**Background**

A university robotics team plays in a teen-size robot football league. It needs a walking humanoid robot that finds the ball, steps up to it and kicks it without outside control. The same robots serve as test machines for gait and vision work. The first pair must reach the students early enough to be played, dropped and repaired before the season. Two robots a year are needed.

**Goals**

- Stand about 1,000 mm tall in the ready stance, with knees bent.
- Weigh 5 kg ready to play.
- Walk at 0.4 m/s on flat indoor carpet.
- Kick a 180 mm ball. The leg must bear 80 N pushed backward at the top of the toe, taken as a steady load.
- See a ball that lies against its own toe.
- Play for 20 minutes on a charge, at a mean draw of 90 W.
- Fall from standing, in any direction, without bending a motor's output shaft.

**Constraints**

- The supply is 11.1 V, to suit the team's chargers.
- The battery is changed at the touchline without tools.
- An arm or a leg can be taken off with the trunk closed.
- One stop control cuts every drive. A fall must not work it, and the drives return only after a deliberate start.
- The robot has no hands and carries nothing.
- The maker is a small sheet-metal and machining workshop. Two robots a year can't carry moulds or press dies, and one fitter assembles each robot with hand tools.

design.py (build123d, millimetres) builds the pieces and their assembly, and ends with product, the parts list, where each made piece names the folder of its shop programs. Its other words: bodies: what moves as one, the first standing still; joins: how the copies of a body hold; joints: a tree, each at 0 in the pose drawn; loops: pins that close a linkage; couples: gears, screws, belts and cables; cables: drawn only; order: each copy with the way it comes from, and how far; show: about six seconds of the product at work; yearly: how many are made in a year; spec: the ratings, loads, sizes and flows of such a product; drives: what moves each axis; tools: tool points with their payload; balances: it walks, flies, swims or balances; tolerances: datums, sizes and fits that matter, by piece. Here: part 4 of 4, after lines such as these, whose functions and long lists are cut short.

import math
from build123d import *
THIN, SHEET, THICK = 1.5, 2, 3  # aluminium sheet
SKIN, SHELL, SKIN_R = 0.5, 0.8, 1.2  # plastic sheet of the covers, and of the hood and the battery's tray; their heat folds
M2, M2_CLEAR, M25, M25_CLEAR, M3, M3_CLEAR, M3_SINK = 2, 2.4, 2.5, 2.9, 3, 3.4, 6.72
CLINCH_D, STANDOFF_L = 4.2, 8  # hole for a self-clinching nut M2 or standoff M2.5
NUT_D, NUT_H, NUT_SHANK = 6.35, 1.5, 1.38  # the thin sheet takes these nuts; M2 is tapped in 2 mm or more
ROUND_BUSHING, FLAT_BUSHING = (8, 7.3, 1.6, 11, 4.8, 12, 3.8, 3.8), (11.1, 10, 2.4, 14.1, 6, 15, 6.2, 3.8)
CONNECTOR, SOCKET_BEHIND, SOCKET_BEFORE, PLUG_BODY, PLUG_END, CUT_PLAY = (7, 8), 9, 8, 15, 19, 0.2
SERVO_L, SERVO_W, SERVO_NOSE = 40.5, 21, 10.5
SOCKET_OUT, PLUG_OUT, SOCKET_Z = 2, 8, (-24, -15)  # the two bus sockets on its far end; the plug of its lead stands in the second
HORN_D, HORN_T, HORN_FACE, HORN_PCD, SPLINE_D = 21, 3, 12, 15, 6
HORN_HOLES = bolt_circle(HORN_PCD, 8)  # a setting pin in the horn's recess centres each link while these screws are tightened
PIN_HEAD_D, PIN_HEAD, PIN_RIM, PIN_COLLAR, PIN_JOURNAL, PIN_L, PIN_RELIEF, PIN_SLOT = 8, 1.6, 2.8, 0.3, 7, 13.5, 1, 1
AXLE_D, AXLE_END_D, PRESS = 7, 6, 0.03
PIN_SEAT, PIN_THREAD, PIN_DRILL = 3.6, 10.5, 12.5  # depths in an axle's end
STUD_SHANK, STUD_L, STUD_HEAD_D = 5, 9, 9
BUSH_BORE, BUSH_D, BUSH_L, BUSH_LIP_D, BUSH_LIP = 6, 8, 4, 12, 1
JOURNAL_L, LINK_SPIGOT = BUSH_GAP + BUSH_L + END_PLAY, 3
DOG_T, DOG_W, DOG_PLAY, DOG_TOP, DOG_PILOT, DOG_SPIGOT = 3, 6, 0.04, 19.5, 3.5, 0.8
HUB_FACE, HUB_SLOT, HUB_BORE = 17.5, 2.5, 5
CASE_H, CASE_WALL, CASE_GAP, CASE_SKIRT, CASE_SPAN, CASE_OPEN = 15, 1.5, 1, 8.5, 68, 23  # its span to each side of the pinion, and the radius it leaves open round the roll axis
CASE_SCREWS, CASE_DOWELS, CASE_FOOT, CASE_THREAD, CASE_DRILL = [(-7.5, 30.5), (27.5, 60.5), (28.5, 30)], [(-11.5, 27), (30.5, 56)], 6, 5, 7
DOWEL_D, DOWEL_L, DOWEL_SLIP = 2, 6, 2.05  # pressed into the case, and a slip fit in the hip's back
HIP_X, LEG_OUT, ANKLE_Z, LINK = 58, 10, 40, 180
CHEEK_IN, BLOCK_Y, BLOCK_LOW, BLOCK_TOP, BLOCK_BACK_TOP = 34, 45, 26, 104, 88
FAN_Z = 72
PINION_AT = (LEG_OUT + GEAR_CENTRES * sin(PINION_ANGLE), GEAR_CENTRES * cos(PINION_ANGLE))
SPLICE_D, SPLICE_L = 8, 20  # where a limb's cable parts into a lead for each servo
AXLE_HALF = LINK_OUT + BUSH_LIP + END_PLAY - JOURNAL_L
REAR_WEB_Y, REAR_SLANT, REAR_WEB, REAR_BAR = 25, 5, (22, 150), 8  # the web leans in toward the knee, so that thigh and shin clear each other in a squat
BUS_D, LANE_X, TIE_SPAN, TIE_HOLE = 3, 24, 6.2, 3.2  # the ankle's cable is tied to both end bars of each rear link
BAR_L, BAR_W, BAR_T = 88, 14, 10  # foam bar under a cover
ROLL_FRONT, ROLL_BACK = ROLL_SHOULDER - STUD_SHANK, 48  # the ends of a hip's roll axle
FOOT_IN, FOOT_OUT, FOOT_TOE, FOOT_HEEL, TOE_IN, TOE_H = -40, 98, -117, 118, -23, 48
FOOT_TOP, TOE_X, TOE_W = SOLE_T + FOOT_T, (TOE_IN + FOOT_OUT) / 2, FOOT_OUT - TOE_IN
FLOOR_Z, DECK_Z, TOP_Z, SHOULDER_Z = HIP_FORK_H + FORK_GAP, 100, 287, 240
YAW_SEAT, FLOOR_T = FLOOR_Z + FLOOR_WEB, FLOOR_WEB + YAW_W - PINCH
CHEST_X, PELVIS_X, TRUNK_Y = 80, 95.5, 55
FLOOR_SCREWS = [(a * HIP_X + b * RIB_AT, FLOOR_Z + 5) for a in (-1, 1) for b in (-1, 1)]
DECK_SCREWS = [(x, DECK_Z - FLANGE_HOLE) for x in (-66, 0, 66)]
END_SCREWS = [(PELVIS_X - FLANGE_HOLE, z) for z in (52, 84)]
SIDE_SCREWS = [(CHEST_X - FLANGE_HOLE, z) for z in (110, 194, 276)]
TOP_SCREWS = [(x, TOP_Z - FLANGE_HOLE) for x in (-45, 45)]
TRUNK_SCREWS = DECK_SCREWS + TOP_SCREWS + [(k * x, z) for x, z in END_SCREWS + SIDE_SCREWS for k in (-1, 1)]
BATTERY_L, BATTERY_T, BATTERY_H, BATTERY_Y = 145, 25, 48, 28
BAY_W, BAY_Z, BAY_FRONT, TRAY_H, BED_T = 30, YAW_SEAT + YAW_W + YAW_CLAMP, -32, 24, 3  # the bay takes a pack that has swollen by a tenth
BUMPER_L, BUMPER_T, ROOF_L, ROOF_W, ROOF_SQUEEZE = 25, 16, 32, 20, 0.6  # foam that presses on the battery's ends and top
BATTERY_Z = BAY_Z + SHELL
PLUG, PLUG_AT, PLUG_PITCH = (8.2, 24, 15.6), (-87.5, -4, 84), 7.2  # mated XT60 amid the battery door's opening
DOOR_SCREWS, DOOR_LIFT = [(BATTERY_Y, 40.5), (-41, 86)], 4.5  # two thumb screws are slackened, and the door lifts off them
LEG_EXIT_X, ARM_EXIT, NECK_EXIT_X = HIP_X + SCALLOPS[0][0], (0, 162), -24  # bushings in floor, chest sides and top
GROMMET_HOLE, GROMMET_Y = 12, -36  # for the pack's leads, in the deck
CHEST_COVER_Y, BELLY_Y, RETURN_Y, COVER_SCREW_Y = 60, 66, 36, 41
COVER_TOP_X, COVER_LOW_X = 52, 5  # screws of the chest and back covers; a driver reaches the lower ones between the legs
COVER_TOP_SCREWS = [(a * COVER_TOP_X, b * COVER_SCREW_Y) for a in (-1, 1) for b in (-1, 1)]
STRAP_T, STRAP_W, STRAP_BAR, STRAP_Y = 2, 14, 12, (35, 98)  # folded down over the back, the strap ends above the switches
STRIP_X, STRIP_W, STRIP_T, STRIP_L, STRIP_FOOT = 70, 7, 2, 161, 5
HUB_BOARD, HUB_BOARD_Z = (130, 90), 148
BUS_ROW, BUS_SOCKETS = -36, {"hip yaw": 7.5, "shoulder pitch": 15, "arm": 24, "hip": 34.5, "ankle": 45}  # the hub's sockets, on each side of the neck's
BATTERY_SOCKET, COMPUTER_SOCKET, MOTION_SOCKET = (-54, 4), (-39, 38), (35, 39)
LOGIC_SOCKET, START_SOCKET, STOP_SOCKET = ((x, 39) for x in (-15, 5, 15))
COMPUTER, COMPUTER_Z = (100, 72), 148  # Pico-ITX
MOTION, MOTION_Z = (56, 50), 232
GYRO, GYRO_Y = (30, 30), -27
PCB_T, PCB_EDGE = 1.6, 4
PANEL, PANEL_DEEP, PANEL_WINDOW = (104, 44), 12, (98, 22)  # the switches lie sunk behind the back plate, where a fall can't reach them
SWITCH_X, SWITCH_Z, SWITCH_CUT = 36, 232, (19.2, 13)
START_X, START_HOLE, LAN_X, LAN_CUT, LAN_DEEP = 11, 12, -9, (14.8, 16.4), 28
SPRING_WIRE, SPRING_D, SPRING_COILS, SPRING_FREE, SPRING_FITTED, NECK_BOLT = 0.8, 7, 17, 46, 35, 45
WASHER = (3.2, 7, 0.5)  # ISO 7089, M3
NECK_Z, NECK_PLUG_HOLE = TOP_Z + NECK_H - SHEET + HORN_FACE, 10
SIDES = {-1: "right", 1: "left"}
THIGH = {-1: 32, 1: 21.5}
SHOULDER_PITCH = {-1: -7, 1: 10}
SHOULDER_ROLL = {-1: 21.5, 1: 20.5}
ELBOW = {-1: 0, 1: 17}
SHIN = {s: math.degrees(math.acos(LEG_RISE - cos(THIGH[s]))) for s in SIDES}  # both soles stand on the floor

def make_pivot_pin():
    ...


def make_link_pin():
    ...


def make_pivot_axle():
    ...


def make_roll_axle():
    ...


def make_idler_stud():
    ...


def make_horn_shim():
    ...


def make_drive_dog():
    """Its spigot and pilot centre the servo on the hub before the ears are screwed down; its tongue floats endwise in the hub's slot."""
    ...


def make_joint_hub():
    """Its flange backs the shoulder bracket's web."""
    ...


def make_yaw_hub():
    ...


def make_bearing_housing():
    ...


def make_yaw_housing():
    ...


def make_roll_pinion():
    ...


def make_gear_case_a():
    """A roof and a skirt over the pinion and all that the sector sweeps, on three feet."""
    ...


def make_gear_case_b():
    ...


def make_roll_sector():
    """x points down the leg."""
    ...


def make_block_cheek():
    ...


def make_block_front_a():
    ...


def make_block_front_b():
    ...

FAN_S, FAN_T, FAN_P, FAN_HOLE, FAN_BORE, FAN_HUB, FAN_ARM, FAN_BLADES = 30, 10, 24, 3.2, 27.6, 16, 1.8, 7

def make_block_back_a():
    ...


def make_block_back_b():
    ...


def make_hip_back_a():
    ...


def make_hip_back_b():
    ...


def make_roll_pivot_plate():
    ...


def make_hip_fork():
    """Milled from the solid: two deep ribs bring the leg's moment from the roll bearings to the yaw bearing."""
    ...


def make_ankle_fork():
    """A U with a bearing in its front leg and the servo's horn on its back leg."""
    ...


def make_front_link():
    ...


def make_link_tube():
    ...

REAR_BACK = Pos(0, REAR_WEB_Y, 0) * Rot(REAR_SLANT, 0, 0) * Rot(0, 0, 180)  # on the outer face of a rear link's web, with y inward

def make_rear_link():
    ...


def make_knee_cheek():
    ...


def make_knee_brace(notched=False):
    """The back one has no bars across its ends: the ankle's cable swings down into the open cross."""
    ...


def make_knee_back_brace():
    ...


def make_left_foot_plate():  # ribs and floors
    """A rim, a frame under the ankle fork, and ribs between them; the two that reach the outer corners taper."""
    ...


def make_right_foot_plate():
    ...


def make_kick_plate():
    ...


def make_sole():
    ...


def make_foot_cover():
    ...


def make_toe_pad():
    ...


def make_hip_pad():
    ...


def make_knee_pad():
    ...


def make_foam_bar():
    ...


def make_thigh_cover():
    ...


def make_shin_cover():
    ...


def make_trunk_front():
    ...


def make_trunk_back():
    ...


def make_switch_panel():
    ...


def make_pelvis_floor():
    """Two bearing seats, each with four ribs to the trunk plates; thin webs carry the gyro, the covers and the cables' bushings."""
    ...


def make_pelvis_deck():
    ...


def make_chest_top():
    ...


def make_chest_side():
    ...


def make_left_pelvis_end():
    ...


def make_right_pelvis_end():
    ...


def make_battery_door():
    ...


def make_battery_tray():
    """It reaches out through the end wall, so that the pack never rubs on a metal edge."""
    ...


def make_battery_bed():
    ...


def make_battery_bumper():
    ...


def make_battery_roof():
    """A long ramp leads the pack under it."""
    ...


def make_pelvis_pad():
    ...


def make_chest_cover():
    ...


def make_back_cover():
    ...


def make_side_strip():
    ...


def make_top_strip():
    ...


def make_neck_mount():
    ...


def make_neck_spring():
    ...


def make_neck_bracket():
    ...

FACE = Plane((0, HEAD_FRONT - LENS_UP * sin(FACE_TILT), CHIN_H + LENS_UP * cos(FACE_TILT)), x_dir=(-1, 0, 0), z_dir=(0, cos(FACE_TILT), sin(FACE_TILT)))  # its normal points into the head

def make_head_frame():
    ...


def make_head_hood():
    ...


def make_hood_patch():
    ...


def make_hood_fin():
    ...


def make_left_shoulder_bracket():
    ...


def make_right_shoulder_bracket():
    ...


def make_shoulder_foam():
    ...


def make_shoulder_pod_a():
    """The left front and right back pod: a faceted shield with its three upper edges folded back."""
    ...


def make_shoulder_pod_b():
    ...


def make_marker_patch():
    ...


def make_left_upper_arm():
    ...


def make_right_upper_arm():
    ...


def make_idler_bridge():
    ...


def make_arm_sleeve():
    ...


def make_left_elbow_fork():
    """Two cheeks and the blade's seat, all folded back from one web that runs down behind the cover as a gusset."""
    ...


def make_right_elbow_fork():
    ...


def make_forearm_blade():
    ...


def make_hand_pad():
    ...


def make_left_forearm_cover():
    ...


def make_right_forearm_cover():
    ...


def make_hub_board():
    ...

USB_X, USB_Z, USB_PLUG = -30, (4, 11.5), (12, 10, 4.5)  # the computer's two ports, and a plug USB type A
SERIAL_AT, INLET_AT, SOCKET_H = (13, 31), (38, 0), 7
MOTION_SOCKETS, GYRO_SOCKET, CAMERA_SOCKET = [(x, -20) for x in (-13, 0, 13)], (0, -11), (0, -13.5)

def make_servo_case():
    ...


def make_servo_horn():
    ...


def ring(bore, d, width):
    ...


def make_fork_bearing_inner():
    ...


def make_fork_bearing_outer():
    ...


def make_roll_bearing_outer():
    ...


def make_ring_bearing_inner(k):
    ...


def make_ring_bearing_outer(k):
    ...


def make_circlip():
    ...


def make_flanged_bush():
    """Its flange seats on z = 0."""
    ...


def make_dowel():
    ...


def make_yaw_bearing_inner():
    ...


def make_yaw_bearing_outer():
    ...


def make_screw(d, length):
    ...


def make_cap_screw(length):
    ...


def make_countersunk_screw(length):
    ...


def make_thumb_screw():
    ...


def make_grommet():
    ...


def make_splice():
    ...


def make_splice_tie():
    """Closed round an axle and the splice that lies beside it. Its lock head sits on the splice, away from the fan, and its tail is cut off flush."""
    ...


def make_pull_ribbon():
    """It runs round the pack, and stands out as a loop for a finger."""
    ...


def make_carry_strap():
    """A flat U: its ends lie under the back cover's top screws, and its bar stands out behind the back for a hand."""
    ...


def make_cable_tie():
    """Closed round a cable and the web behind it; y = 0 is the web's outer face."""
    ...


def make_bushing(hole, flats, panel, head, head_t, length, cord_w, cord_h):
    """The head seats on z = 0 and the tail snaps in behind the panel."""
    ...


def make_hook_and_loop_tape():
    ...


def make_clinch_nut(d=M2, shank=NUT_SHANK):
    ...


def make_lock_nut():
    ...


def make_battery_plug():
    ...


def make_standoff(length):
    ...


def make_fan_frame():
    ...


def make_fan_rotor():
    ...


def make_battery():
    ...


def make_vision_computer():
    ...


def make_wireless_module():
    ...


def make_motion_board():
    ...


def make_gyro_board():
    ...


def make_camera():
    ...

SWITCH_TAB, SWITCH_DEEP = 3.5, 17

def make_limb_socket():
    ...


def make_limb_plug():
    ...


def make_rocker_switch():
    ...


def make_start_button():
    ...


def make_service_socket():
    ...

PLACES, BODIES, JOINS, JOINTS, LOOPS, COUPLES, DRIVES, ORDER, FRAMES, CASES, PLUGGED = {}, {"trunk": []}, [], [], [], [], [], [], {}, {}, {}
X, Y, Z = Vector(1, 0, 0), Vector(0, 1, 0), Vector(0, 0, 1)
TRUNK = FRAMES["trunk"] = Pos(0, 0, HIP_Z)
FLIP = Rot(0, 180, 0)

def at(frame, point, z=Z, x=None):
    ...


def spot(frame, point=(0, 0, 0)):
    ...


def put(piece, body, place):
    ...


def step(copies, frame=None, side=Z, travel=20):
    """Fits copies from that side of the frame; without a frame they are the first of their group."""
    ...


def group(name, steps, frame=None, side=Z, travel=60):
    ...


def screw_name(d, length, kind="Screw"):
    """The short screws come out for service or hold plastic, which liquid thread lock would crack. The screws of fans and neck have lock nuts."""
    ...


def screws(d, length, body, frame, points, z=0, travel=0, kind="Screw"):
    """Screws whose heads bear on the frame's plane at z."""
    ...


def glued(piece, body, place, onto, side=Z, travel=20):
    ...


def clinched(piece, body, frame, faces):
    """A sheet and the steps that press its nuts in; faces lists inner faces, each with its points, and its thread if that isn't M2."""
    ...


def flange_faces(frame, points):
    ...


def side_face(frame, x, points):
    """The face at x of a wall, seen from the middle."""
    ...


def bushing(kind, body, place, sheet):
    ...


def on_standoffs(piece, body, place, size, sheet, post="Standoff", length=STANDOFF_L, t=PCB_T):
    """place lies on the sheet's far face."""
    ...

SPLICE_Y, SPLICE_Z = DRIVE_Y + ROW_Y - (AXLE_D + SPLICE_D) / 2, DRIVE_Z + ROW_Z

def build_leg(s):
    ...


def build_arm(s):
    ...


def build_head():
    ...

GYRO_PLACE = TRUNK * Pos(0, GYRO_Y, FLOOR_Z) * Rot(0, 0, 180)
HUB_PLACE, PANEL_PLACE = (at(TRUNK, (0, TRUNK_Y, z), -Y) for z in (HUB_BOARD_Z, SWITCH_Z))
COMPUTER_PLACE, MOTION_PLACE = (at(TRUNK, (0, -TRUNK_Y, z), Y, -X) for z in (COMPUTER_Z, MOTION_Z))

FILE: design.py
def build_robot():
    legs, arms = [build_leg(s) for s in SIDES], [build_arm(s) for s in SIDES]
    floor, front, back = (put(piece, "trunk", TRUNK) for piece in ("Pelvis floor", "Trunk front", "Trunk back"))
    plate_screws = lambda k, points, size=(M2, 4): screws(*size, "trunk", at(TRUNK, (0, k * TRUNK_Y, 0), k * Y, -k * X), points)
    ORDER.extend([step(floor), *on_standoffs("Gyro board", "trunk", GYRO_PLACE, GYRO, floor)[1], *legs[0][0], *legs[1][0]])
    ORDER.extend(bushing("Flat", "trunk", at(TRUNK, (s * LEG_EXIT_X, 0, FLOOR_Z), -Z, Y), floor) for s in SIDES)

    panel, fit = on_standoffs("Switch panel", "trunk", PANEL_PLACE, PANEL, back, "Panel standoff", PANEL_DEEP, THIN)
    rear = [step(back), *fit, *on_standoffs("Hub board", "trunk", HUB_PLACE, HUB_BOARD, back)[1]]
    for x, piece in ((-SWITCH_X, "Logic switch"), (LAN_X, "Service socket"), (START_X, "Start button"), (SWITCH_X, "Servo stop switch")):
        place = at(TRUNK, (x, TRUNK_Y - PANEL_DEEP, SWITCH_Z), Y)
        switch = put(piece, "trunk", place)
        JOINS.append([switch, panel, "snap"])
        rear.append(step(switch, place, Z, 45))
    ORDER.extend(group("back plate", rear, TRUNK, Y, 40) + [plate_screws(1, FLOOR_SCREWS, (M25, 6))])
    both = lambda points: [(k * x, z) for x, z in points for k in (-1, 1)]
    ends = {}
    for s, side in SIDES.items():
        faces = flange_faces(TRUNK, [(s * x, z) for x, z in END_SCREWS]) + [(*side_face(TRUNK, THIN - PELVIS_X, DOOR_SCREWS), "M3")] * (s < 0)
        ends[s], nuts = clinched(side.capitalize() + " pelvis end", "trunk", TRUNK, faces)
        ORDER.extend(group(side + " pelvis end", nuts, TRUNK, s * X, 20))
    bumper = lambda s, onto: glued("Battery bumper", "trunk", TRUNK * Pos(s * (PELVIS_X - BUMPER_L / 2) - THIN * (s > 0), BATTERY_Y, BATTERY_Z + 2), [onto], -s * X)[1]
    bay_back = BATTERY_Y + BAY_W / 2 + SHELL
    bed, bed_fit = glued("Battery bed", "trunk", TRUNK * Pos(0, BATTERY_Y + BAR_W / 2, FLOOR_Z + FLOOR_T), [floor], Z, 70)
    tray, tray_fit = glued("Battery tray", "trunk", TRUNK * Pos(0, BATTERY_Y, BAY_Z), [bed], -X, 175)
    backing = glued("Foam bar", "trunk", at(TRUNK, (0, bay_back, BAY_Z + TRAY_H - BAR_W / 2), Y), [tray], -Y, 35)[1]
    ORDER.extend([bumper(1, ends[1]), bed_fit, tray_fit, backing])
    deck, nuts = clinched("Pelvis deck", "trunk", TRUNK, flange_faces(TRUNK, DECK_SCREWS))
    roof = glued("Battery roof", "trunk", at(TRUNK, (0, BATTERY_Y, DECK_Z - THIN), Y), [deck], Y)[1]
    grommet = step(put("Grommet", "trunk", TRUNK * Pos(0, GROMMET_Y, DECK_Z)), TRUNK, Z, 8)
    under_hub = {"put": ["@deck"], "path": [[0, -30, 0], [0, 0, 25], [0, -90, 0]]}
    ORDER.extend([plate_screws(1, both(END_SCREWS)), {"group": "deck", "steps": [*nuts, roof, grommet]}, under_hub, plate_screws(1, DECK_SCREWS)])
    for s, (drive, _, _) in zip(SIDES, arms):
        frame = TRUNK * Rot(0, 0, 180 * (s < 0))
        wall, nuts = clinched("Chest side", "trunk", frame, flange_faces(frame, SIDE_SCREWS))
        ORDER.extend(group(SIDES[s] + " chest side", [*nuts, bushing("Round", "trunk", at(frame, (CHEST_X, *ARM_EXIT), X), wall), *drive], TRUNK, s * X))
    under, (neck, head, hood) = at(TRUNK, (0, 0, TOP_Z - THIN), -Z), build_head()
    cover_nuts = [(x, -y) for x, y in COVER_TOP_SCREWS]
    top, nuts = clinched("Chest top", "trunk", TRUNK, flange_faces(TRUNK, TOP_SCREWS) + [(under, cover_nuts[::2]), (under, cover_nuts[1::2], "M3")])
    ORDER.extend([plate_screws(1, both(SIDE_SCREWS)), *group("chest top", [*nuts, bushing("Round", "trunk", at(TRUNK, (NECK_EXIT_X, 0, TOP_Z), Z, Y), top), *neck], TRUNK, Z, 50), plate_screws(1, TOP_SCREWS)])
    computer, fit = on_standoffs("Vision computer", "trunk", COMPUTER_PLACE, COMPUTER, front)
    wireless = put("Wireless module", "trunk", COMPUTER_PLACE * Pos(USB_X, COMPUTER[1] / 2, STANDOFF_L + PCB_T + USB_Z[0]))
    JOINS.append([wireless, computer, "press"])  # plugged into its port
    fore = [step(front), *fit, step(wireless, TRUNK), *on_standoffs("Motion board", "trunk", MOTION_PLACE, MOTION, front)[1]]
    bay = TRUNK * Pos(0, BATTERY_Y, BATTERY_Z)
    pack = put("Battery", "trunk", bay)
    ORDER.extend(group("pack", [step(pack), glued("Pull ribbon", "trunk", bay, [pack], Z, 35)[1]], TRUNK, -X, 170))  # in use it is changed with the right arm raised
    ORDER.extend([*legs[0][1], *legs[1][1], *arms[0][1], *arms[1][1], *head, *(fit for _, fit in PLUGGED.values())])
    ORDER.extend(group("front plate", fore, TRUNK, -Y, 40) + [plate_screws(-1, TRUNK_SCREWS), plate_screws(-1, FLOOR_SCREWS, (M25, 6))])

    ORDER.append(step(put("Battery plug", "trunk", TRUNK * Pos(PLUG_AT)), TRUNK, -X))
    door = put("Battery door", "trunk", TRUNK * Pos(-PELVIS_X - THIN, 0, 0))
    ORDER.extend(group("battery door", [step(door), bumper(-1, door)], TRUNK, -X, 30))
    ORDER.append(step([put("Thumb screw", "trunk", at(TRUNK, (-PELVIS_X - THIN, y, z), -X)) for y, z in DOOR_SCREWS], TRUNK, -X, 10))
    for k, piece in ((-1, "Chest cover"), (1, "Back cover")):
        cover = put(piece, "trunk", TRUNK)
        ORDER.append(step(cover, TRUNK, k * Y, 40))
        upper = both([(COVER_TOP_X, k * COVER_SCREW_Y)])
        if k > 0:
            ORDER.append(step(put("Carry strap", "trunk", TRUNK * Pos(0, 0, TOP_Z + SKIN)), TRUNK))
            ORDER.append(screws(M3, 6, "trunk", TRUNK, upper, TOP_Z + SKIN + STRAP_T))
        else:
            ORDER.append(screws(M2, 4, "trunk", TRUNK, upper, TOP_Z + SKIN))
        ORDER.append(screws(M2, 4, "trunk", TRUNK * FLIP, both([(COVER_LOW_X, k * COVER_SCREW_Y)]), SKIN - FLOOR_Z))
    ORDER.extend(glued("Side strip", "trunk", at(TRUNK, (k * STRIP_X, -CHEST_COVER_Y - STRIP_T / 2, TOP_Z - STRIP_W), -k * Y, k * X), ["Chest cover-1"], k * Z)[1] for k in (-1, 1))
    ORDER.append(glued("Top strip", "trunk", at(TRUNK, (0, -CHEST_COVER_Y, TOP_Z - STRIP_W / 2), -Y), ["Chest cover-1"])[1])
    ORDER.extend(glued("Pelvis pad", "trunk", at(TRUNK, (k * END_SCREWS[0][0], -TRUNK_Y, 0), -Y), [front])[1] for k in (-1, 1))
    ORDER.extend([*hood, *legs[0][2], *legs[1][2]])
    return [tool for _, _, tool in arms]


TOOLS = build_robot()


def copies(piece, shape):
    return [place * shape for place in PLACES[piece]]


# ---- The harness. A route is a list of corners
CABLES = []
CORD_D, THIN_BUS_D, POWER_D, WIRE_D, BEND = ROUND_BUSHING[6], 2.4, 3.6, 1.4, 3.3  # CORD_D: cables of arms and camera; BEND: radius in diameters
RED, DARK = "#b02018 rubber", "black rubber"
EXIT_Y = BUS_D / 2  # side by side through the floor's bushing


def corners(body, *points, frame=None):
    """Points (x, y, z), or (x, y, z, radius) where the cable hangs in a wider bend."""
    return [(body, ((frame or FRAMES[body]) * Pos(point[:3])).position, *point[3:]) for point in points]


def cable(d, route, finish=DARK):
    """Rounds every corner, and lists where each bend starts and ends."""
    points = [corner[1] for corner in route]
    ways = [(b - a).normalized() for a, b in zip(points, points[1:])]
    through = [(route[0][0], points[0], ways[0])]
    for (body, point, *radius), before, after in zip(route[1:], ways, ways[1:]):
        back = max([BEND * d, *radius]) * math.tan(math.radians(before.get_angle(after)) / 2)
        through += [(body, point - before * back, before), (body, point + after * back, after)]
    through.append((route[-1][0], points[-1], ways[-1]))
    through = [a for a, b in zip(through, through[1:]) if (a[1] - b[1]).length > 0.5] + through[-1:]
    CABLES.append({"d": d, "finish": finish, "through": [[body, [round(v, 2) for v in point], [round(v, 4) for v in heading]] for body, point, heading in through]})


def plug(joint, lead=9, servo_no=0):
    """From a servo's plug straight out; reversed, it ends a route."""
    body, case = CASES[joint][servo_no]
    x = SERVO_NOSE - SERVO_L - PLUG_OUT
    return corners(body, (x, 0, SOCKET_Z[1]), (x - lead, 0, SOCKET_Z[1]), frame=case)


def board_plug(place, point, lead, body="trunk", height=SOCKET_H, aside=0):
    z = STANDOFF_L + PCB_T + height
    return corners(body, (point[0] + aside, point[1], z), (point[0] + aside, point[1], z + lead), frame=place)


def hub_plug(point, lead=30, aside=0):
    return board_plug(HUB_PLACE, point, lead, height=0, aside=aside)


def bus_plug(s, branch, y):
    """From a socket of the hub's row forward to y."""
    return hub_plug((s * BUS_SOCKETS.get(branch, 0), BUS_ROW), TRUNK_Y - STANDOFF_L - PCB_T - y)


def splice_end(body, side, x, dy, dz):
    """From one end of a block's splice straight out to x."""
    return corners(body, *((side * reach, SPLICE_Y + dy, SPLICE_Z + dz) for reach in (SPLICE_L / 2, x)))


def limb_plug(body, lead):
    """From the boot of a limb's plug straight out; reversed, it ends a route."""
    return corners(body, (0, 0, PLUG_END), (0, 0, PLUG_END + lead), frame=PLUGGED[body][0])


def limb_socket(body, lead, aside=0):
    return corners(body, (0, aside, -SOCKET_BEHIND), (0, aside, -SOCKET_BEHIND - lead), frame=PLUGGED[body][0])


def wire_block(body, hand, pitch):
    """From the socket to the splice, and from there to each pitch servo and to the fan."""
    cable(BUS_D, limb_socket(body, 14) + corners(body, (hand * 23, 3, 54)) + splice_end(body, hand, 23, -1.7, -1)[::-1])
    x = CHEEK_IN + SOCKET_Z[1]
    for number, k in enumerate((-1, 1)):
        cable(THIN_BUS_D, splice_end(body, k, x, 0, 2.2) + corners(body, (k * x, 12, BLOCK_TOP + 1)) + plug(pitch, 9, number)[::-1])
    for k, finish in ((-1, RED), (1, DARK)):
        y, z = BLOCK_Y - SHEET - FAN_T / 2, FAN_Z - 7
        lead = corners(body, (hand * FAN_S / 2, y + k, z), (hand * (29 + k), y + k, z), (hand * (29 + k), SPLICE_Y + 2, z))
        cable(WIRE_D, lead + splice_end(body, hand, 29 + k, 2, 0.75 * k - 0.7)[::-1], finish)


def lane(link, hand):
    """Along a rear link from its block to the knee: outside the web up to its cross, and then inside."""
    (low, high), outside, inside = REAR_WEB, -BUS_D / 2, THIN + BUS_D / 2
    points = [(hand * LANE_X, outside, low - 10), (hand * LANE_X, outside, low + 14), (0, outside, (low + high) / 2 + 10), (0, inside, high - 16), (0, inside, high + 6)]
    return corners(link, *points, frame=FRAMES[link] * REAR_BACK)


def wire_leg(s):
    side = SIDES[s]
    hip, knee, ankle, thigh, shin = (f"{side} {n}" for n in ("hip", "knee", "ankle", "thigh rear link", "shin rear link"))
    up = lambda body, *points: corners(body, *((-s * x, *rest) for x, *rest in points))  # x outward, in the frames that hang upside down
    on = lambda body, *points: corners(body, *((s * x, *rest) for x, *rest in points))
    row = HUB_BOARD_Z + BUS_ROW
    cable(THIN_BUS_D, bus_plug(s, "hip yaw", 0) + plug(side + " hip yaw", 12.5)[::-1])
    out = on("trunk", (68, -23, row), (68, -23, 54), (LEG_EXIT_X, -EXIT_Y, 52), (LEG_EXIT_X, -EXIT_Y, -6, 14)) + up(hip, (42, -28, 16), (66, -18, 36))
    cable(BUS_D, bus_plug(s, "hip", -14) + out + limb_plug(hip, 11)[::-1])
    cable(THIN_BUS_D, splice_end(hip, -s, 31, 1.8, -1) + plug(side + " hip roll", 8.2)[::-1])
    down = on("trunk", (68, -18, row), (68, -18, 59), (LEG_EXIT_X, EXIT_Y, 57), (LEG_EXIT_X, EXIT_Y, -10, 14)) + up(hip, (56, 16, 26, 30), (64, 44, 70, 24)) + up(thigh, (44, 36, -4))
    bow = on(knee, (0, 30, 24), (0, 16, 0, 14), (0, 30, -24))  # slack in front of the rear axles, which keep it off the back brace
    down += lane(thigh, s) + bow + lane(shin, -s)[::-1] + on(shin, (44, 36, -4)) + on(ankle, (66, 36, 52, 16))
    cable(BUS_D, bus_plug(s, "ankle", -4) + down + limb_plug(ankle, 13)[::-1])
    cable(THIN_BUS_D, splice_end(ankle, s, 23, -1.7, -1) + on(ankle, (23, 18, 54)) + plug(side + " ankle roll")[::-1])
    wire_block(hip, s, side + " thigh")
    wire_block(ankle, -s, side + " shin")


def wire_arm(s):
    side, arm = SIDES[s], SIDES[s] + " upper arm"
    on = lambda body, *points: corners(body, *((s * x, *rest) for x, *rest in points))
    cable(THIN_BUS_D, bus_plug(s, "shoulder pitch", 14) + plug(side + " shoulder pitch", 22)[::-1])
    loop = on("trunk", (48, *ARM_EXIT), (98, *ARM_EXIT), (110, 24, 146, 18))
    loop += on(arm, (-14, 38, -80), (-14, 44, -140, 17), (26, 52, -134, 17), (26, 60, -24, 13), (0, 60, -24))
    cable(CORD_D, bus_plug(s, "arm", 12) + loop + limb_plug(arm, 17)[::-1])
    cable(THIN_BUS_D, limb_socket(arm, 8, -1.3) + plug(side + " shoulder roll")[:1])
    cable(THIN_BUS_D, limb_socket(arm, 11, 1.3) + on(arm, (0, 0, -102)) + plug(side + " elbow", 10)[::-1])


def wire_trunk():
    """The leads that reach the front plate hang in loops, so that it can be held off while they are plugged in."""
    neck = NECK_Z - HORN_FACE + SOCKET_Z[1]
    cable(THIN_BUS_D, bus_plug(0, "neck", 16) + corners("trunk", (0, 16, 150), (22, 26, 180), (22, 26, neck), (22, 48, neck)) + plug("neck pan", 10)[::-1])
    panel = TRUNK_Y - PANEL_DEEP
    for k, finish in ((-1, DARK), (1, RED)):
        (x, y, z), pole = PLUG_AT, k * PLUG_PITCH / 2
        cable(POWER_D, corners("trunk", (-BATTERY_L / 2, 34, z - pole), (x, 34, z - pole), (x, y + PLUG[1] / 2, z - pole)), finish)
        lane = GROMMET_Y + 2 * k
        slack = corners("trunk", (x, y - PLUG[1] / 2, z - pole), (x, lane, z - pole), (-56, lane, z - pole), (-40, lane, 58), (0, lane, 58), (0, lane, 115))
        cable(POWER_D, slack + corners("trunk", (BATTERY_SOCKET[0] + pole, 2 * k - 12, 124)) + hub_plug(BATTERY_SOCKET, 57 - 2 * k, pole)[::-1], finish)
        loop = corners("trunk", (-62 - 2 * k, -8, 204), (-66 - 2 * k, -16, 150 - 2 * k))
        cable(WIRE_D, hub_plug(COMPUTER_SOCKET, 30, -k * 2) + loop + board_plug(COMPUTER_PLACE, INLET_AT, 14, aside=k * 2)[::-1], finish)
        for x, socket, y in ((-SWITCH_X, LOGIC_SOCKET, 17), (START_X, START_SOCKET, 17), (SWITCH_X, STOP_SOCKET, 15)):
            tab = corners("trunk", (x + k * SWITCH_TAB, panel - SWITCH_DEEP, SWITCH_Z), (x + k * SWITCH_TAB, y, SWITCH_Z))
            cable(WIRE_D, tab + hub_plug(socket, 45 - y, k * 1.25)[::-1], RED)
    to_hub, to_gyro, to_computer = MOTION_SOCKETS
    cable(BUS_D, hub_plug(MOTION_SOCKET, 30) + corners("trunk", (60, 10, 140), (60, -18, 140)) + board_plug(MOTION_PLACE, to_hub, 18)[::-1])
    cable(BUS_D, board_plug(COMPUTER_PLACE, SERIAL_AT, 16) + board_plug(MOTION_PLACE, to_computer, 16)[::-1])
    loop = corners("trunk", (0, -14, 170), (34, -16, 150), (0, -16, 126))
    cable(BUS_D, board_plug(MOTION_PLACE, to_gyro, 24) + loop + board_plug(GYRO_PLACE, GYRO_SOCKET, 0)[:1])
    port = lambda x, height, lead: corners("trunk", *((x, COMPUTER[1] / 2 + up, STANDOFF_L + PCB_T + height) for up in (0, lead)), frame=COMPUTER_PLACE)
    loop = corners("trunk", (10, -14, 196), (12, -4, 160), (LAN_X, -4, 160), (LAN_X, -4, SWITCH_Z), (LAN_X, panel - LAN_DEEP, SWITCH_Z))
    cable(BUS_D, port(-10, 6.5, 12) + loop)
    neck = corners("trunk", (44, -22, 270), (NECK_EXIT_X, 0, 266), (NECK_EXIT_X, 0, 302), (-24, -33, 305), (-40, -24, 325)) + corners("head", (-38, 6, 8), (0, 0, 8))
    cable(CORD_D, port(USB_X, USB_Z[1], 52) + neck + board_plug(FRAMES["head"] * FACE.location, CAMERA_SOCKET, 24, "head")[::-1])


for robot_side in SIDES:
    wire_leg(robot_side)
    wire_arm(robot_side)
wire_trunk()


def pose(seconds, neck=0, **sides):
    """For each side: thigh, shin, hip roll, hip yaw, shoulder pitch, shoulder roll, elbow."""
    move = {"neck pan": neck}
    for s, side in SIDES.items():
        drawn = (THIGH[s], SHIN[s], 0, 0, SHOULDER_PITCH[s], SHOULDER_ROLL[s], ELBOW[s])
        thigh, shin, roll, yaw, *arm = (round(b - a, 1) if b is not None else 0 for a, b in zip(drawn, sides.get(side, drawn)))
        names = ("thigh", "shin", "hip roll", "ankle roll", "hip yaw", "shoulder pitch", "shoulder roll", "elbow")
        move.update({f"{side} {name}": value for name, value in zip(names, (thigh, -shin, roll, -roll, yaw, *arm))})
    return {"move": move, "seconds": seconds}


STANDS = (None,) * 4
SHOW = [pose(0.4, 65), pose(0.65, -70),
        pose(0.6, -20, left=(56, 48, 10, 20, -20, 24, 20), right=(*STANDS, 30, 24, 50)), pose(0.5),
        pose(0.5, 10, right=(54, 50, 10, 20, -25, 24, 10), left=(*STANDS, 35, 24, 55)),
        pose(0.6, 0, right=(8, 62, 4, 0, 35, 32, 45), left=(*STANDS, -25, 32, 15)),
        pose(0.45, 0, right=(68, -4, 4, 0, -35, 36, 15), left=(*STANDS, 50, 36, 60)),
        pose(0.6, 0, right=(76, -10, 6, 0, -42, 42, 15), left=(*STANDS, 62, 42, 70)),
        pose(1, 30, right=(*STANDS, 140, 45, 60), left=(*STANDS, 140, 45, 60)), pose(0.9)]


if __name__ == "__main__":
    assembly = Compound(children=[
        *copies("Bearing housing", make_bearing_housing()),  # Bearing housing
        *copies("Joint hub", make_joint_hub()),  # Joint hub
        *copies("Hub end bearing outer", make_ring_bearing_outer(0)),  # Hub end bearing outer
        *copies("Hub end bearing inner", make_ring_bearing_inner(0)),  # Hub end bearing inner
        *copies("Shoulder bearing outer", make_ring_bearing_outer(1)),  # Shoulder bearing outer
        *copies("Shoulder bearing inner", make_ring_bearing_inner(1)),  # Shoulder bearing inner
        *copies("Circlip", make_circlip()),  # Circlip
        *copies("Yaw housing", make_yaw_housing()),  # Yaw housing
        *copies("Yaw hub", make_yaw_hub()),  # Yaw hub
        *copies("Yaw bearing outer", make_yaw_bearing_outer()),  # Yaw bearing outer
        *copies("Yaw bearing inner", make_yaw_bearing_inner()),  # Yaw bearing inner
        *copies("Drive dog", make_drive_dog()),  # Drive dog
        *copies("Servo case", make_servo_case()),  # Servo case
        *copies("Servo horn", make_servo_horn()),  # Servo horn
        *copies("Hip fork", make_hip_fork()),  # Hip fork
        *copies("Roll sector", make_roll_sector()),  # Roll sector
        *copies("Roll pinion", make_roll_pinion()),  # Roll pinion
        *copies("Roll axle", make_roll_axle()),  # Roll axle
        *copies("Hip back A", make_hip_back_a()),  # Hip back A
        *copies("Hip back B", make_hip_back_b()),  # Hip back B
        *copies("Gear case A", make_gear_case_a()),  # Gear case A
        *copies("Gear case B", make_gear_case_b()),  # Gear case B
        *copies("Dowel", make_dowel()),  # Dowel
        *copies("Roll bearing outer", make_roll_bearing_outer()),  # Roll bearing outer
        *copies("Roll bearing inner", make_fork_bearing_inner()),  # Roll bearing inner
        *copies("Fork bearing outer", make_fork_bearing_outer()),  # Fork bearing outer
        *copies("Fork bearing inner", make_fork_bearing_inner()),  # Fork bearing inner
        *copies("Pivot pin", make_pivot_pin()),  # Pivot pin
        *copies("Link pin", make_link_pin()),  # Link pin
        *copies("Flanged bush", make_flanged_bush()),  # Flanged bush
        *copies("Knee cheek", make_knee_cheek()),  # Knee cheek
        *copies("Pivot axle", make_pivot_axle()),  # Pivot axle
        *copies("Knee brace", make_knee_brace()),  # Knee brace
        *copies("Knee back brace", make_knee_back_brace()),  # Knee back brace
        *copies("Knee pad", make_knee_pad()),  # Knee pad
        *copies("Front link", make_front_link()),  # Front link
        *copies("Link tube", make_link_tube()),  # Link tube
        *copies("Horn shim", make_horn_shim()),  # Horn shim
        *copies("Rear link", make_rear_link()),  # Rear link
        *copies("Block cheek", make_block_cheek()),  # Block cheek
        *copies("Block front B", make_block_front_b()),  # Block front B
        *copies("Roll pivot plate", make_roll_pivot_plate()),  # Roll pivot plate
        *copies("Idler stud", make_idler_stud()),  # Idler stud
        *copies("Block back B", make_block_back_b()),  # Block back B
        *copies("Fan frame", make_fan_frame()),  # Fan frame
        *copies("Fan rotor", make_fan_rotor()),  # Fan rotor
        *copies("Lock nut", make_lock_nut()),  # Lock nut
        *copies("Foam bar", make_foam_bar()),  # Foam bar
        *copies("Cable tie", make_cable_tie()),  # Cable tie
        *copies("Splice", make_splice()),  # Splice
        *copies("Splice tie", make_splice_tie()),  # Splice tie
        *copies("Limb socket", make_limb_socket()),  # Limb socket
        *copies("Limb plug", make_limb_plug()),  # Limb plug
        *copies("Hook and loop tape", make_hook_and_loop_tape()),  # Hook and loop tape
        *copies("Thigh cover", make_thigh_cover()),  # Thigh cover
        *copies("Block front A", make_block_front_a()),  # Block front A
        *copies("Block back A", make_block_back_a()),  # Block back A
        *copies("Shin cover", make_shin_cover()),  # Shin cover
        *copies("Right foot plate", make_right_foot_plate()),  # Right foot plate
        *copies("Ankle fork", make_ankle_fork()),  # Ankle fork
        *copies("Kick plate", make_kick_plate()),  # Kick plate
        *copies("Sole", make_sole()),  # Sole
        *copies("Toe pad", make_toe_pad()),  # Toe pad
        *copies("Foot cover", make_foot_cover()),  # Foot cover
        *copies("Hip pad", make_hip_pad()),  # Hip pad
        *copies("Left foot plate", make_left_foot_plate()),  # Left foot plate
        *copies("Right shoulder bracket", make_right_shoulder_bracket()),  # Right shoulder bracket
        *copies("Right upper arm", make_right_upper_arm()),  # Right upper arm
        *copies("Idler bridge", make_idler_bridge()),  # Idler bridge
        *copies("Round bushing", make_bushing(*ROUND_BUSHING)),  # Round bushing
        *copies("Arm sleeve", make_arm_sleeve()),  # Arm sleeve
        *copies("Right elbow fork", make_right_elbow_fork()),  # Right elbow fork
        *copies("Forearm blade", make_forearm_blade()),  # Forearm blade
        *copies("Hand pad", make_hand_pad()),  # Hand pad
        *copies("Right forearm cover", make_right_forearm_cover()),  # Right forearm cover
        *copies("Shoulder foam", make_shoulder_foam()),  # Shoulder foam
        *copies("Shoulder pod B", make_shoulder_pod_b()),  # Shoulder pod B
        *copies("Shoulder pod A", make_shoulder_pod_a()),  # Shoulder pod A
        *copies("Left shoulder bracket", make_left_shoulder_bracket()),  # Left shoulder bracket
        *copies("Left upper arm", make_left_upper_arm()),  # Left upper arm
        *copies("Left elbow fork", make_left_elbow_fork()),  # Left elbow fork
        *copies("Left forearm cover", make_left_forearm_cover()),  # Left forearm cover
        *copies("Marker patch", make_marker_patch()),  # Marker patch
        *copies("Pelvis floor", make_pelvis_floor()),  # Pelvis floor
        *copies("Trunk front", make_trunk_front()),  # Trunk front
        *copies("Trunk back", make_trunk_back()),  # Trunk back
        *copies("Standoff", make_standoff(STANDOFF_L)),  # Standoff
        *copies("Gyro board", make_gyro_board()),  # Gyro board
        *copies("Flat bushing", make_bushing(*FLAT_BUSHING)),  # Flat bushing
        *copies("Battery tray", make_battery_tray()),  # Battery tray
        *copies("Battery bed", make_battery_bed()),  # Battery bed
        *copies("Hub board", make_hub_board()),  # Hub board
        *copies("Switch panel", make_switch_panel()),  # Switch panel
        *copies("Panel standoff", make_standoff(PANEL_DEEP)),  # Panel standoff
        *copies("Start button", make_start_button()),  # Start button
        *copies("Service socket", make_service_socket()),  # Service socket
        *copies("Logic switch", make_rocker_switch()),  # Logic switch
        *copies("Servo stop switch", make_rocker_switch()),  # Servo stop switch
        *copies("Right pelvis end", make_right_pelvis_end()),  # Right pelvis end
        *copies("Clinch nut", make_clinch_nut()),  # Clinch nut
        *copies("Clinch nut M3", make_clinch_nut(M3, 0.9)),  # Clinch nut M3
        *copies("Left pelvis end", make_left_pelvis_end()),  # Left pelvis end
        *copies("Pelvis deck", make_pelvis_deck()),  # Pelvis deck
        *copies("Battery roof", make_battery_roof()),  # Battery roof
        *copies("Chest side", make_chest_side()),  # Chest side
        *copies("Chest top", make_chest_top()),  # Chest top
        *copies("Vision computer", make_vision_computer()),  # Vision computer
        *copies("Wireless module", make_wireless_module()),  # Wireless module
        *copies("Motion board", make_motion_board()),  # Motion board
        *copies("Battery", make_battery()),  # Battery
        *copies("Battery plug", make_battery_plug()),  # Battery plug
        *copies("Battery door", make_battery_door()),  # Battery door
        *copies("Thumb screw", make_thumb_screw()),  # Thumb screw
        *copies("Pull ribbon", make_pull_ribbon()),  # Pull ribbon
        *copies("Carry strap", make_carry_strap()),  # Carry strap
        *copies("Grommet", make_grommet()),  # Grommet
        *copies("Battery bumper", make_battery_bumper()),  # Battery bumper
        *copies("Chest cover", make_chest_cover()),  # Chest cover
        *copies("Back cover", make_back_cover()),  # Back cover
        *copies("Side strip", make_side_strip()),  # Side strip
        *copies("Top strip", make_top_strip()),  # Top strip
        *copies("Pelvis pad", make_pelvis_pad()),  # Pelvis pad
        *copies("Neck mount", make_neck_mount()),  # Neck mount
        *copies("Neck spring", make_neck_spring()),  # Neck spring
        *copies("Washer", ring(*WASHER)),  # Washer

        *copies("Neck bracket", make_neck_bracket()),  # Neck bracket
        *copies("Head frame", make_head_frame()),  # Head frame
        *copies("Camera", make_camera()),  # Camera
        *copies("Head hood", make_head_hood()),  # Head hood
        *copies("Hood fin", make_hood_fin()),  # Hood fin
        *copies("Hood patch", make_hood_patch()),  # Hood patch
        *copies("Screw M2x6 with thread lock", make_screw(M2, 6)),  # Screw M2x6 with thread lock
        *copies("Screw M2x4 with nylon patch", make_screw(M2, 4)),  # Screw M2x4 with nylon patch
        *copies("Screw M2x5 with thread lock", make_screw(M2, 5)),  # Screw M2x5 with thread lock
        *copies("Screw M3x16", make_screw(M3, 16)),  # Screw M3x16
        *copies("Screw M3x6 with nylon patch", make_screw(M3, 6)),  # Screw M3x6 with nylon patch
        *copies("Screw M3x8 with thread lock", make_screw(M3, 8)),  # Screw M3x8 with thread lock
        *copies("Cap screw M3x16 with thread lock", make_cap_screw(16)),  # Cap screw M3x16 with thread lock
        *copies("Cap screw M3x45", make_cap_screw(NECK_BOLT)),  # Cap screw M3x45
        *copies("Countersunk screw M3x8 with thread lock", make_countersunk_screw(8)),  # Countersunk screw M3x8 with thread lock
        *copies("Screw M2x3 with nylon patch", make_screw(M2, 3)),  # Screw M2x3 with nylon patch
        *copies("Screw M2.5x6 with thread lock", make_screw(M25, 6)),  # Screw M2.5x6 with thread lock
    ])


def made(material, finish, *names, **more):
    return {n: {"folder": n.lower().replace(" ", "_"), "material": material, "finish": finish, **more} for n in names}


def bought(name, material, finish, grams, **more):
    return {"bought": name, "material": material, "finish": finish, "grams": grams, **more}


def thread(d, start, end, male=False):
    return {"male": male, "d": d, "pitch": {M2: 0.4, M3: 0.5}[d], "from": list(start), "to": list(end)}


def pin_threads(*ends):
    return [thread(M3, (0, 0, end - math.copysign(PIN_START, end)), (0, 0, end - math.copysign(PIN_THREAD, end))) for end in ends]


def flanks(width):
    """The faces of a dog's tongue or a hub's slot, which get a finishing pass and are gauged."""
    return {"features": [{"at": [HUB_BORE, k * width / 2, (HUB_FACE + DOG_TOP) / 2], "place": 0.012} for k in (-1, 1)]}


def gear_centres(hand, bores, zone):
    """The bores (x, y, z, d) whose places set the centres of the hip's gears."""
    return {"features": [{"at": [hand * x, y, z], "d": d, "size": "H7", "position": zone} for x, y, z, d in bores]}


BACK_BORES = [(x, BLOCK_Y - SHEET / 2, z, d) for (x, z), d in zip([(LEG_OUT, 0), *CASE_DOWELS], (AXLE_END_D, DOWEL_SLIP, DOWEL_SLIP))]
CASE_BORES = [(PINION_AT[0], BLOCK_Y + CASE_H - CASE_WALL / 2, PINION_AT[1], BUSH_D), *((x, BLOCK_Y + DOWEL_L / 2, z, DOWEL_D) for x, z in CASE_DOWELS)]
BLACK, COVER, FOAM = "#1c1c1e anodised aluminium", "#18181a plastic", "#202022 foam"
SERVO = "bus servo Futaba RS405CB, 11.1 V, 4.7 N m, brushless motor, metal gears, potentiometer, RS-485"
HUB_END_BEARING, SHOULDER_BEARING, FAN = "thin ball bearing 6802ZZ 15 x 24 x 5", "thin ball bearing 6803ZZ 17 x 26 x 5", "axial fan 30 x 30 x 10, 12 V, 7 m3/h"
FORK_BEARING, YAW_BEARING = "flanged ball bearing F624ZZ 4 x 13 x 5", "crossed roller bearing 25 x 41 x 8, split outer ring, 3.83 kN"
TIE = bought("cable tie 2.5 x 100, nylon, 80 N", "PA6", "black plastic", 0.3, flexible=True)
PIN_START = PIN_SEAT + 0.75
SCREWS = {screw_name(d, length): {"bought": f"{'ISO7380' if d == M3 else 'ISO7045'} M{d}x{length}", "finish": "stainless steel"}
          for d, length in ((M2, 3), (M2, 4), (M2, 5), (M2, 6), (M25, 6), (M3, 6), (M3, 8), (M3, 16))}

product = {
    "name": "Teen-size soccer humanoid robot",
    "yearly": 2,
    "pieces": {
        **made("aluminium 5052-H32", BLACK, "Block cheek", "Block front A", "Block front B", "Block back A", "Block back B", "Hip back A", "Hip back B", "Roll pivot plate",
               "Ankle fork", "Front link", "Rear link", "Knee cheek", "Knee brace", "Knee back brace", "Kick plate", "Trunk front", "Trunk back", "Switch panel", "Pelvis deck",
               "Chest top", "Chest side", "Left pelvis end", "Right pelvis end", "Battery door", "Neck mount", "Neck bracket", "Head frame", "Left shoulder bracket",
               "Right shoulder bracket", "Left upper arm", "Right upper arm", "Idler bridge", "Left elbow fork", "Right elbow fork", "Horn shim"),
        **made("aluminium 6061-T6", BLACK, "Bearing housing", "Joint hub", "Yaw housing", "Yaw hub", "Drive dog", "Hip fork", "Pelvis floor", "Gear case A", "Gear case B", "Link tube"),
        **made("aluminium 7075-T6", BLACK, "Left foot plate", "Right foot plate", "Forearm blade"),
        **made("aluminium 7075-T6", "aluminium", "Pivot axle", threads=pin_threads(-AXLE_HALF, AXLE_HALF)),
        **made("aluminium 7075-T6", "aluminium", "Roll axle", threads=pin_threads(ROLL_FRONT, ROLL_BACK)),
        **made("aluminium 7075-T6", "aluminium", "Idler stud", threads=[thread(M3, (0, 0, STUD_SHANK - PIN_START), (0, 0, STUD_SHANK - STUD_L))]),
        **made("stainless steel 303", "stainless steel", "Pivot pin", threads=[thread(M3, (0, 0, -PIN_JOURNAL - PIN_RELIEF), (0, 0, -PIN_L), True)]),
        **made("stainless steel 420", "stainless steel", "Link pin", threads=[thread(M3, (0, 0, -LINK_SPIGOT - PIN_RELIEF), (0, 0, PIN_JOURNAL - LINK_SPIGOT - PIN_L), True)]),
        **made("spring steel", "steel", "Neck spring"),
        **made("alloy steel 42CrMo4", "blackened steel", "Roll pinion", "Roll sector"),
        **made("ABS", COVER, "Thigh cover", "Shin cover", "Chest cover", "Back cover", "Battery tray", "Head hood", "Hood fin", "Hood patch", "Shoulder pod A", "Shoulder pod B",
               "Arm sleeve", "Left forearm cover", "Right forearm cover"),
        **made("ABS", "#dfe6e0 plastic", "Side strip", "Top strip"),
        **made("foam", FOAM, "Foam bar", "Pelvis pad", "Hip pad", "Knee pad", "Toe pad", "Foot cover", "Shoulder foam", "Hand pad", "Battery bumper", "Battery bed", "Battery roof"),
        **made("rubber", "black rubber", "Sole"),
        **made("FR4", "green", "Hub board"),
        "Servo case": bought(SERVO, "PA6-GF30", "black plastic", 64),
        "Servo horn": bought(SERVO, "aluminium 6061-T6", "aluminium", 3, threads=[thread(M2, (x, y, HORN_FACE), (x, y, HORN_FACE - HORN_T)) for x, y in HORN_HOLES]),
        "Fork bearing outer": bought(FORK_BEARING, "bearing steel 100Cr6", "steel", 2.5),
        "Fork bearing inner": bought(FORK_BEARING, "bearing steel 100Cr6", "steel", 1),
        "Roll bearing outer": {"bought": "BEARING 624"},
        "Roll bearing inner": {"bought": "BEARING 624"},
        "Yaw bearing outer": bought(YAW_BEARING, "bearing steel 100Cr6", "steel", 29),
        "Yaw bearing inner": bought(YAW_BEARING, "bearing steel 100Cr6", "steel", 21),
        "Hub end bearing outer": bought(HUB_END_BEARING, "bearing steel 100Cr6", "steel", 4.6),
        "Hub end bearing inner": bought(HUB_END_BEARING, "bearing steel 100Cr6", "steel", 2.5),
        "Shoulder bearing outer": bought(SHOULDER_BEARING, "bearing steel 100Cr6", "steel", 5.2),
        "Shoulder bearing inner": bought(SHOULDER_BEARING, "bearing steel 100Cr6", "steel", 2.8),
        "Circlip": bought("shaft circlip DIN 471 17 x 1, groove 16.2 x 1.1", "spring steel", "blackened spring steel", 0.83),
        "Flanged bush": bought("flanged composite bush 6 x 8 x 4, flange 12", "mild steel strip with sintered bronze and PTFE lining", "tin-plated steel", 1.13),
        "Fan frame": bought(FAN, "PBT-GF30", "black plastic", 5.2),
        "Fan rotor": bought(FAN, "PBT-GF30", "dark grey plastic", 3.6),
        "Battery": bought("lithium polymer battery pack, 3 cells, 11.1 V 5 Ah 20 C, with 60 A protection board and its thermistor, and XT60 plug", "plastic", "#26407a plastic", 370),
        "Vision computer": bought("Pico-ITX computer 100 x 72 with heat sink, USB, Ethernet and serial port, 5 V 8 W", "FR4", "green", 110),
        "Wireless module": bought("USB wireless LAN stick", "ABS", "black plastic", 4),
        "Motion board": bought("SH-2 microcontroller board with serial ports, 5 V 1 W", "FR4", "green", 20),
        "Gyro board": bought("inertial sensor module, three gyro and three acceleration axes, 5 V", "FR4", "green", 8),
        "Camera": bought("USB board camera 640 x 480 with M12 x 0.5 fisheye lens, 144 x 108 degrees, 5 V", "FR4", "black plastic", 18),
        "Logic switch": bought("SWITCH rocker", "PA6", "black plastic", 3.7),
        "Servo stop switch": bought("SWITCH rocker", "PA6", "#c0281e plastic", 3.7),
        "Start button": bought("snap-in push button, hole 12, momentary, 24 V 0.5 A", "PA6", "#2a7a3a plastic", 2.5),
        "Service socket": bought("snap-in panel socket RJ45 with Ethernet lead", "ABS", "black plastic", 6),
        "Splice": bought("soldered four-core splice in adhesive-lined heat-shrink sleeve 8 x 20, 10 A", "plastic", "black rubber", 1.5),
        "Grommet": bought("rubber grommet, hole 12, bore 8, panel 1.5", "rubber", "black rubber", 0.8),
        "Carry strap": bought("conveyor belting 2 mm with two polyester plies, cut to a U of 118 x 63", "rubber", "black rubber", 6.8),
        "Pull ribbon": bought("self-adhesive polyester ribbon 12 x 0.4, cut to 400", "fabric", "black fabric", 1.2, flexible=True),
        "Marker patch": bought("self-adhesive hook tape, cut to 40 x 25", "PA6", "#0e0e0f felt", 0.4),
        "Thumb screw": bought("knurled thumb screw M3 x 6, low, head 12 x 2.5", "stainless steel 303", "stainless steel", 2.4, threads=[thread(M3, (0, 0, 0), (0, 0, -6), True)]),
        "Battery plug": bought("plug and socket XT60, mated, 60 A", "PA6", "#d8b020 plastic", 7),
        "Cable tie": TIE,
        "Splice tie": TIE,
        "Limb socket": bought("snap-in panel socket Micro-Fit 43020, 4 ways, keyed, 8.5 A", "PA6", "black plastic", 1.1),
        "Limb plug": bought("latching plug Micro-Fit, 4 ways, keyed, 8.5 A, moulded onto its lead", "PA6", "black plastic", 1.3),
        "Round bushing": bought("strain relief bushing, hole 8 x 7.3, round cord 3.8", "PA6", "black plastic", 0.54),
        "Flat bushing": bought("strain relief bushing, hole 11.1 x 10, flat cord 6.2 x 3.8", "PA6", "black plastic", 1.37),
        "Hook and loop tape": bought("self-adhesive hook and loop tape, a mated pair cut to 88 x 14", "PA6", "black fabric", 0.7),
        "Clinch nut": bought("self-clinching nut PEM CLS-M2-2", "stainless steel 303", "stainless steel", 0.4, threads=[thread(M2, (0, 0, NUT_H), (0, 0, -NUT_SHANK))]),
        "Lock nut": {"bought": "ISO10511 M3"},
        "Washer": {"bought": "ISO7089 M3"},
        "Dowel": {"bought": f"ISO2338 {DOWEL_D}x{DOWEL_L}"},
        "Clinch nut M3": {"bought": "CLINCH M3"},
        "Standoff": {"bought": f"STANDOFF M2.5x{STANDOFF_L}"},  # self-clinching
        "Panel standoff": {"bought": f"STANDOFF M2.5x{PANEL_DEEP}"},
        screw_name(M3, 16, "Cap screw"): {"bought": "ISO4762 M3x16", "finish": "stainless steel"},
        screw_name(M3, NECK_BOLT, "Cap screw"): {"bought": f"ISO4762 M3x{NECK_BOLT}", "finish": "stainless steel"},
        screw_name(M3, 8, "Countersunk screw"): {"bought": "ISO10642 M3x8", "finish": "stainless steel"},
        **SCREWS,
    },
    "bodies": BODIES,
    "joins": JOINS,
    "tolerances": {"Drive dog": flanks(DOG_W - DOG_PLAY), "Joint hub": flanks(DOG_W), "Yaw hub": flanks(DOG_W),
                   "Hip back A": gear_centres(1, BACK_BORES, 0.05), "Hip back B": gear_centres(-1, BACK_BORES, 0.05),
                   "Gear case A": gear_centres(1, CASE_BORES, 0.03), "Gear case B": gear_centres(-1, CASE_BORES, 0.03)},
    # The ranges are the controller's. Hip yaw and roll reach their inward ends only while the other leg makes room, shoulder roll only with the arm swung forward or back.
    "joints": JOINTS,
    "loops": LOOPS,
    "couples": COUPLES,
    "drives": DRIVES,
    "tools": TOOLS,
    "balances": True,
    # Rails. Pack: 11.1 V from the battery by the XT60 behind the door and two 12 AWG leads to the hub board.
    #   Servo rail: 11.1 V, 7 A walking and 44.5 A with all servos stalled, through a 50 A fuse and four MOSFETs. The start button sets a latch behind the
    #   logic switch, which turns them on; the red stop switch or the logic switch clears it and cuts every drive and fan, and only the start button brings them back.
    #   Logic rail: 5 V 3 A from the hub's step-down converter, fed ahead of that fuse through a 2 A resettable fuse and the logic switch.
    # Each servo has its driver and potentiometer inside (2.1 A stalled) and no brake, and a lead of its own: no current passes through one to another.
    # Cables are four PTFE cores, 11.1 V, return and RS-485 A and B. Leads of servos and fans are 22 AWG; a limb's cable has 20 AWG for the power.
    # Each starts at a keyed plug with its own resettable fuse on the hub, whose RS-485 driver the motion board works. A limb's cable is a finished lead
    # that latches into an 8.5 A socket on the block or the arm, so that limbs come off with the trunk shut:
    #   left and right hip: 10 A plug, fuse 6.5 A, spliced to hip roll, two thigh servos and hip fan (6.4 A at most)
    #   left and right ankle: 10 A plug, fuse 6.5 A, spliced to ankle roll, two shin servos and ankle fan (6.4 A)
    #   left and right arm: 10 A plug, fuse 5 A; the leads of shoulder roll and elbow share the crimps of the arm's socket (4.2 A)
    #   each hip yaw, each shoulder pitch and neck pan: 3 A plug, fuse 3 A (2.1 A)
    # Vision computer: 5 V 1.6 A by two wires from the hub. Camera and wireless stick: its USB ports. Service socket: its Ethernet port. Motion board: six cores
    # from the hub (5 V, return, send, receive, direction, pack volts from behind the logic switch) and a serial lead from the computer.
    # Gyro board: a lead from the motion board. Logic switch, stop switch and start button: two wires each to the hub.
    "cables": CABLES,
    "order": ORDER,
    "show": SHOW,
    # The leg must bear the kick's 80 N as a steady load. Frame and bearings are sized for it, but the servos hold only about 27 N lastingly and give way at about 52 N;
    # the buyer is asked whether they may.
    "spec": {"grams": 5000, "size": [None, None, 1000], "volts": 11.1, "watts": 90, "run_hours": 0.33,
             "loads": [{"on": "Kick plate-1", "newtons": 80, "way": [0, 1, 0], "at": spot(FRAMES["right foot"], (-TOE_X, FOOT_TOE, TOE_H - 2))}]},
}
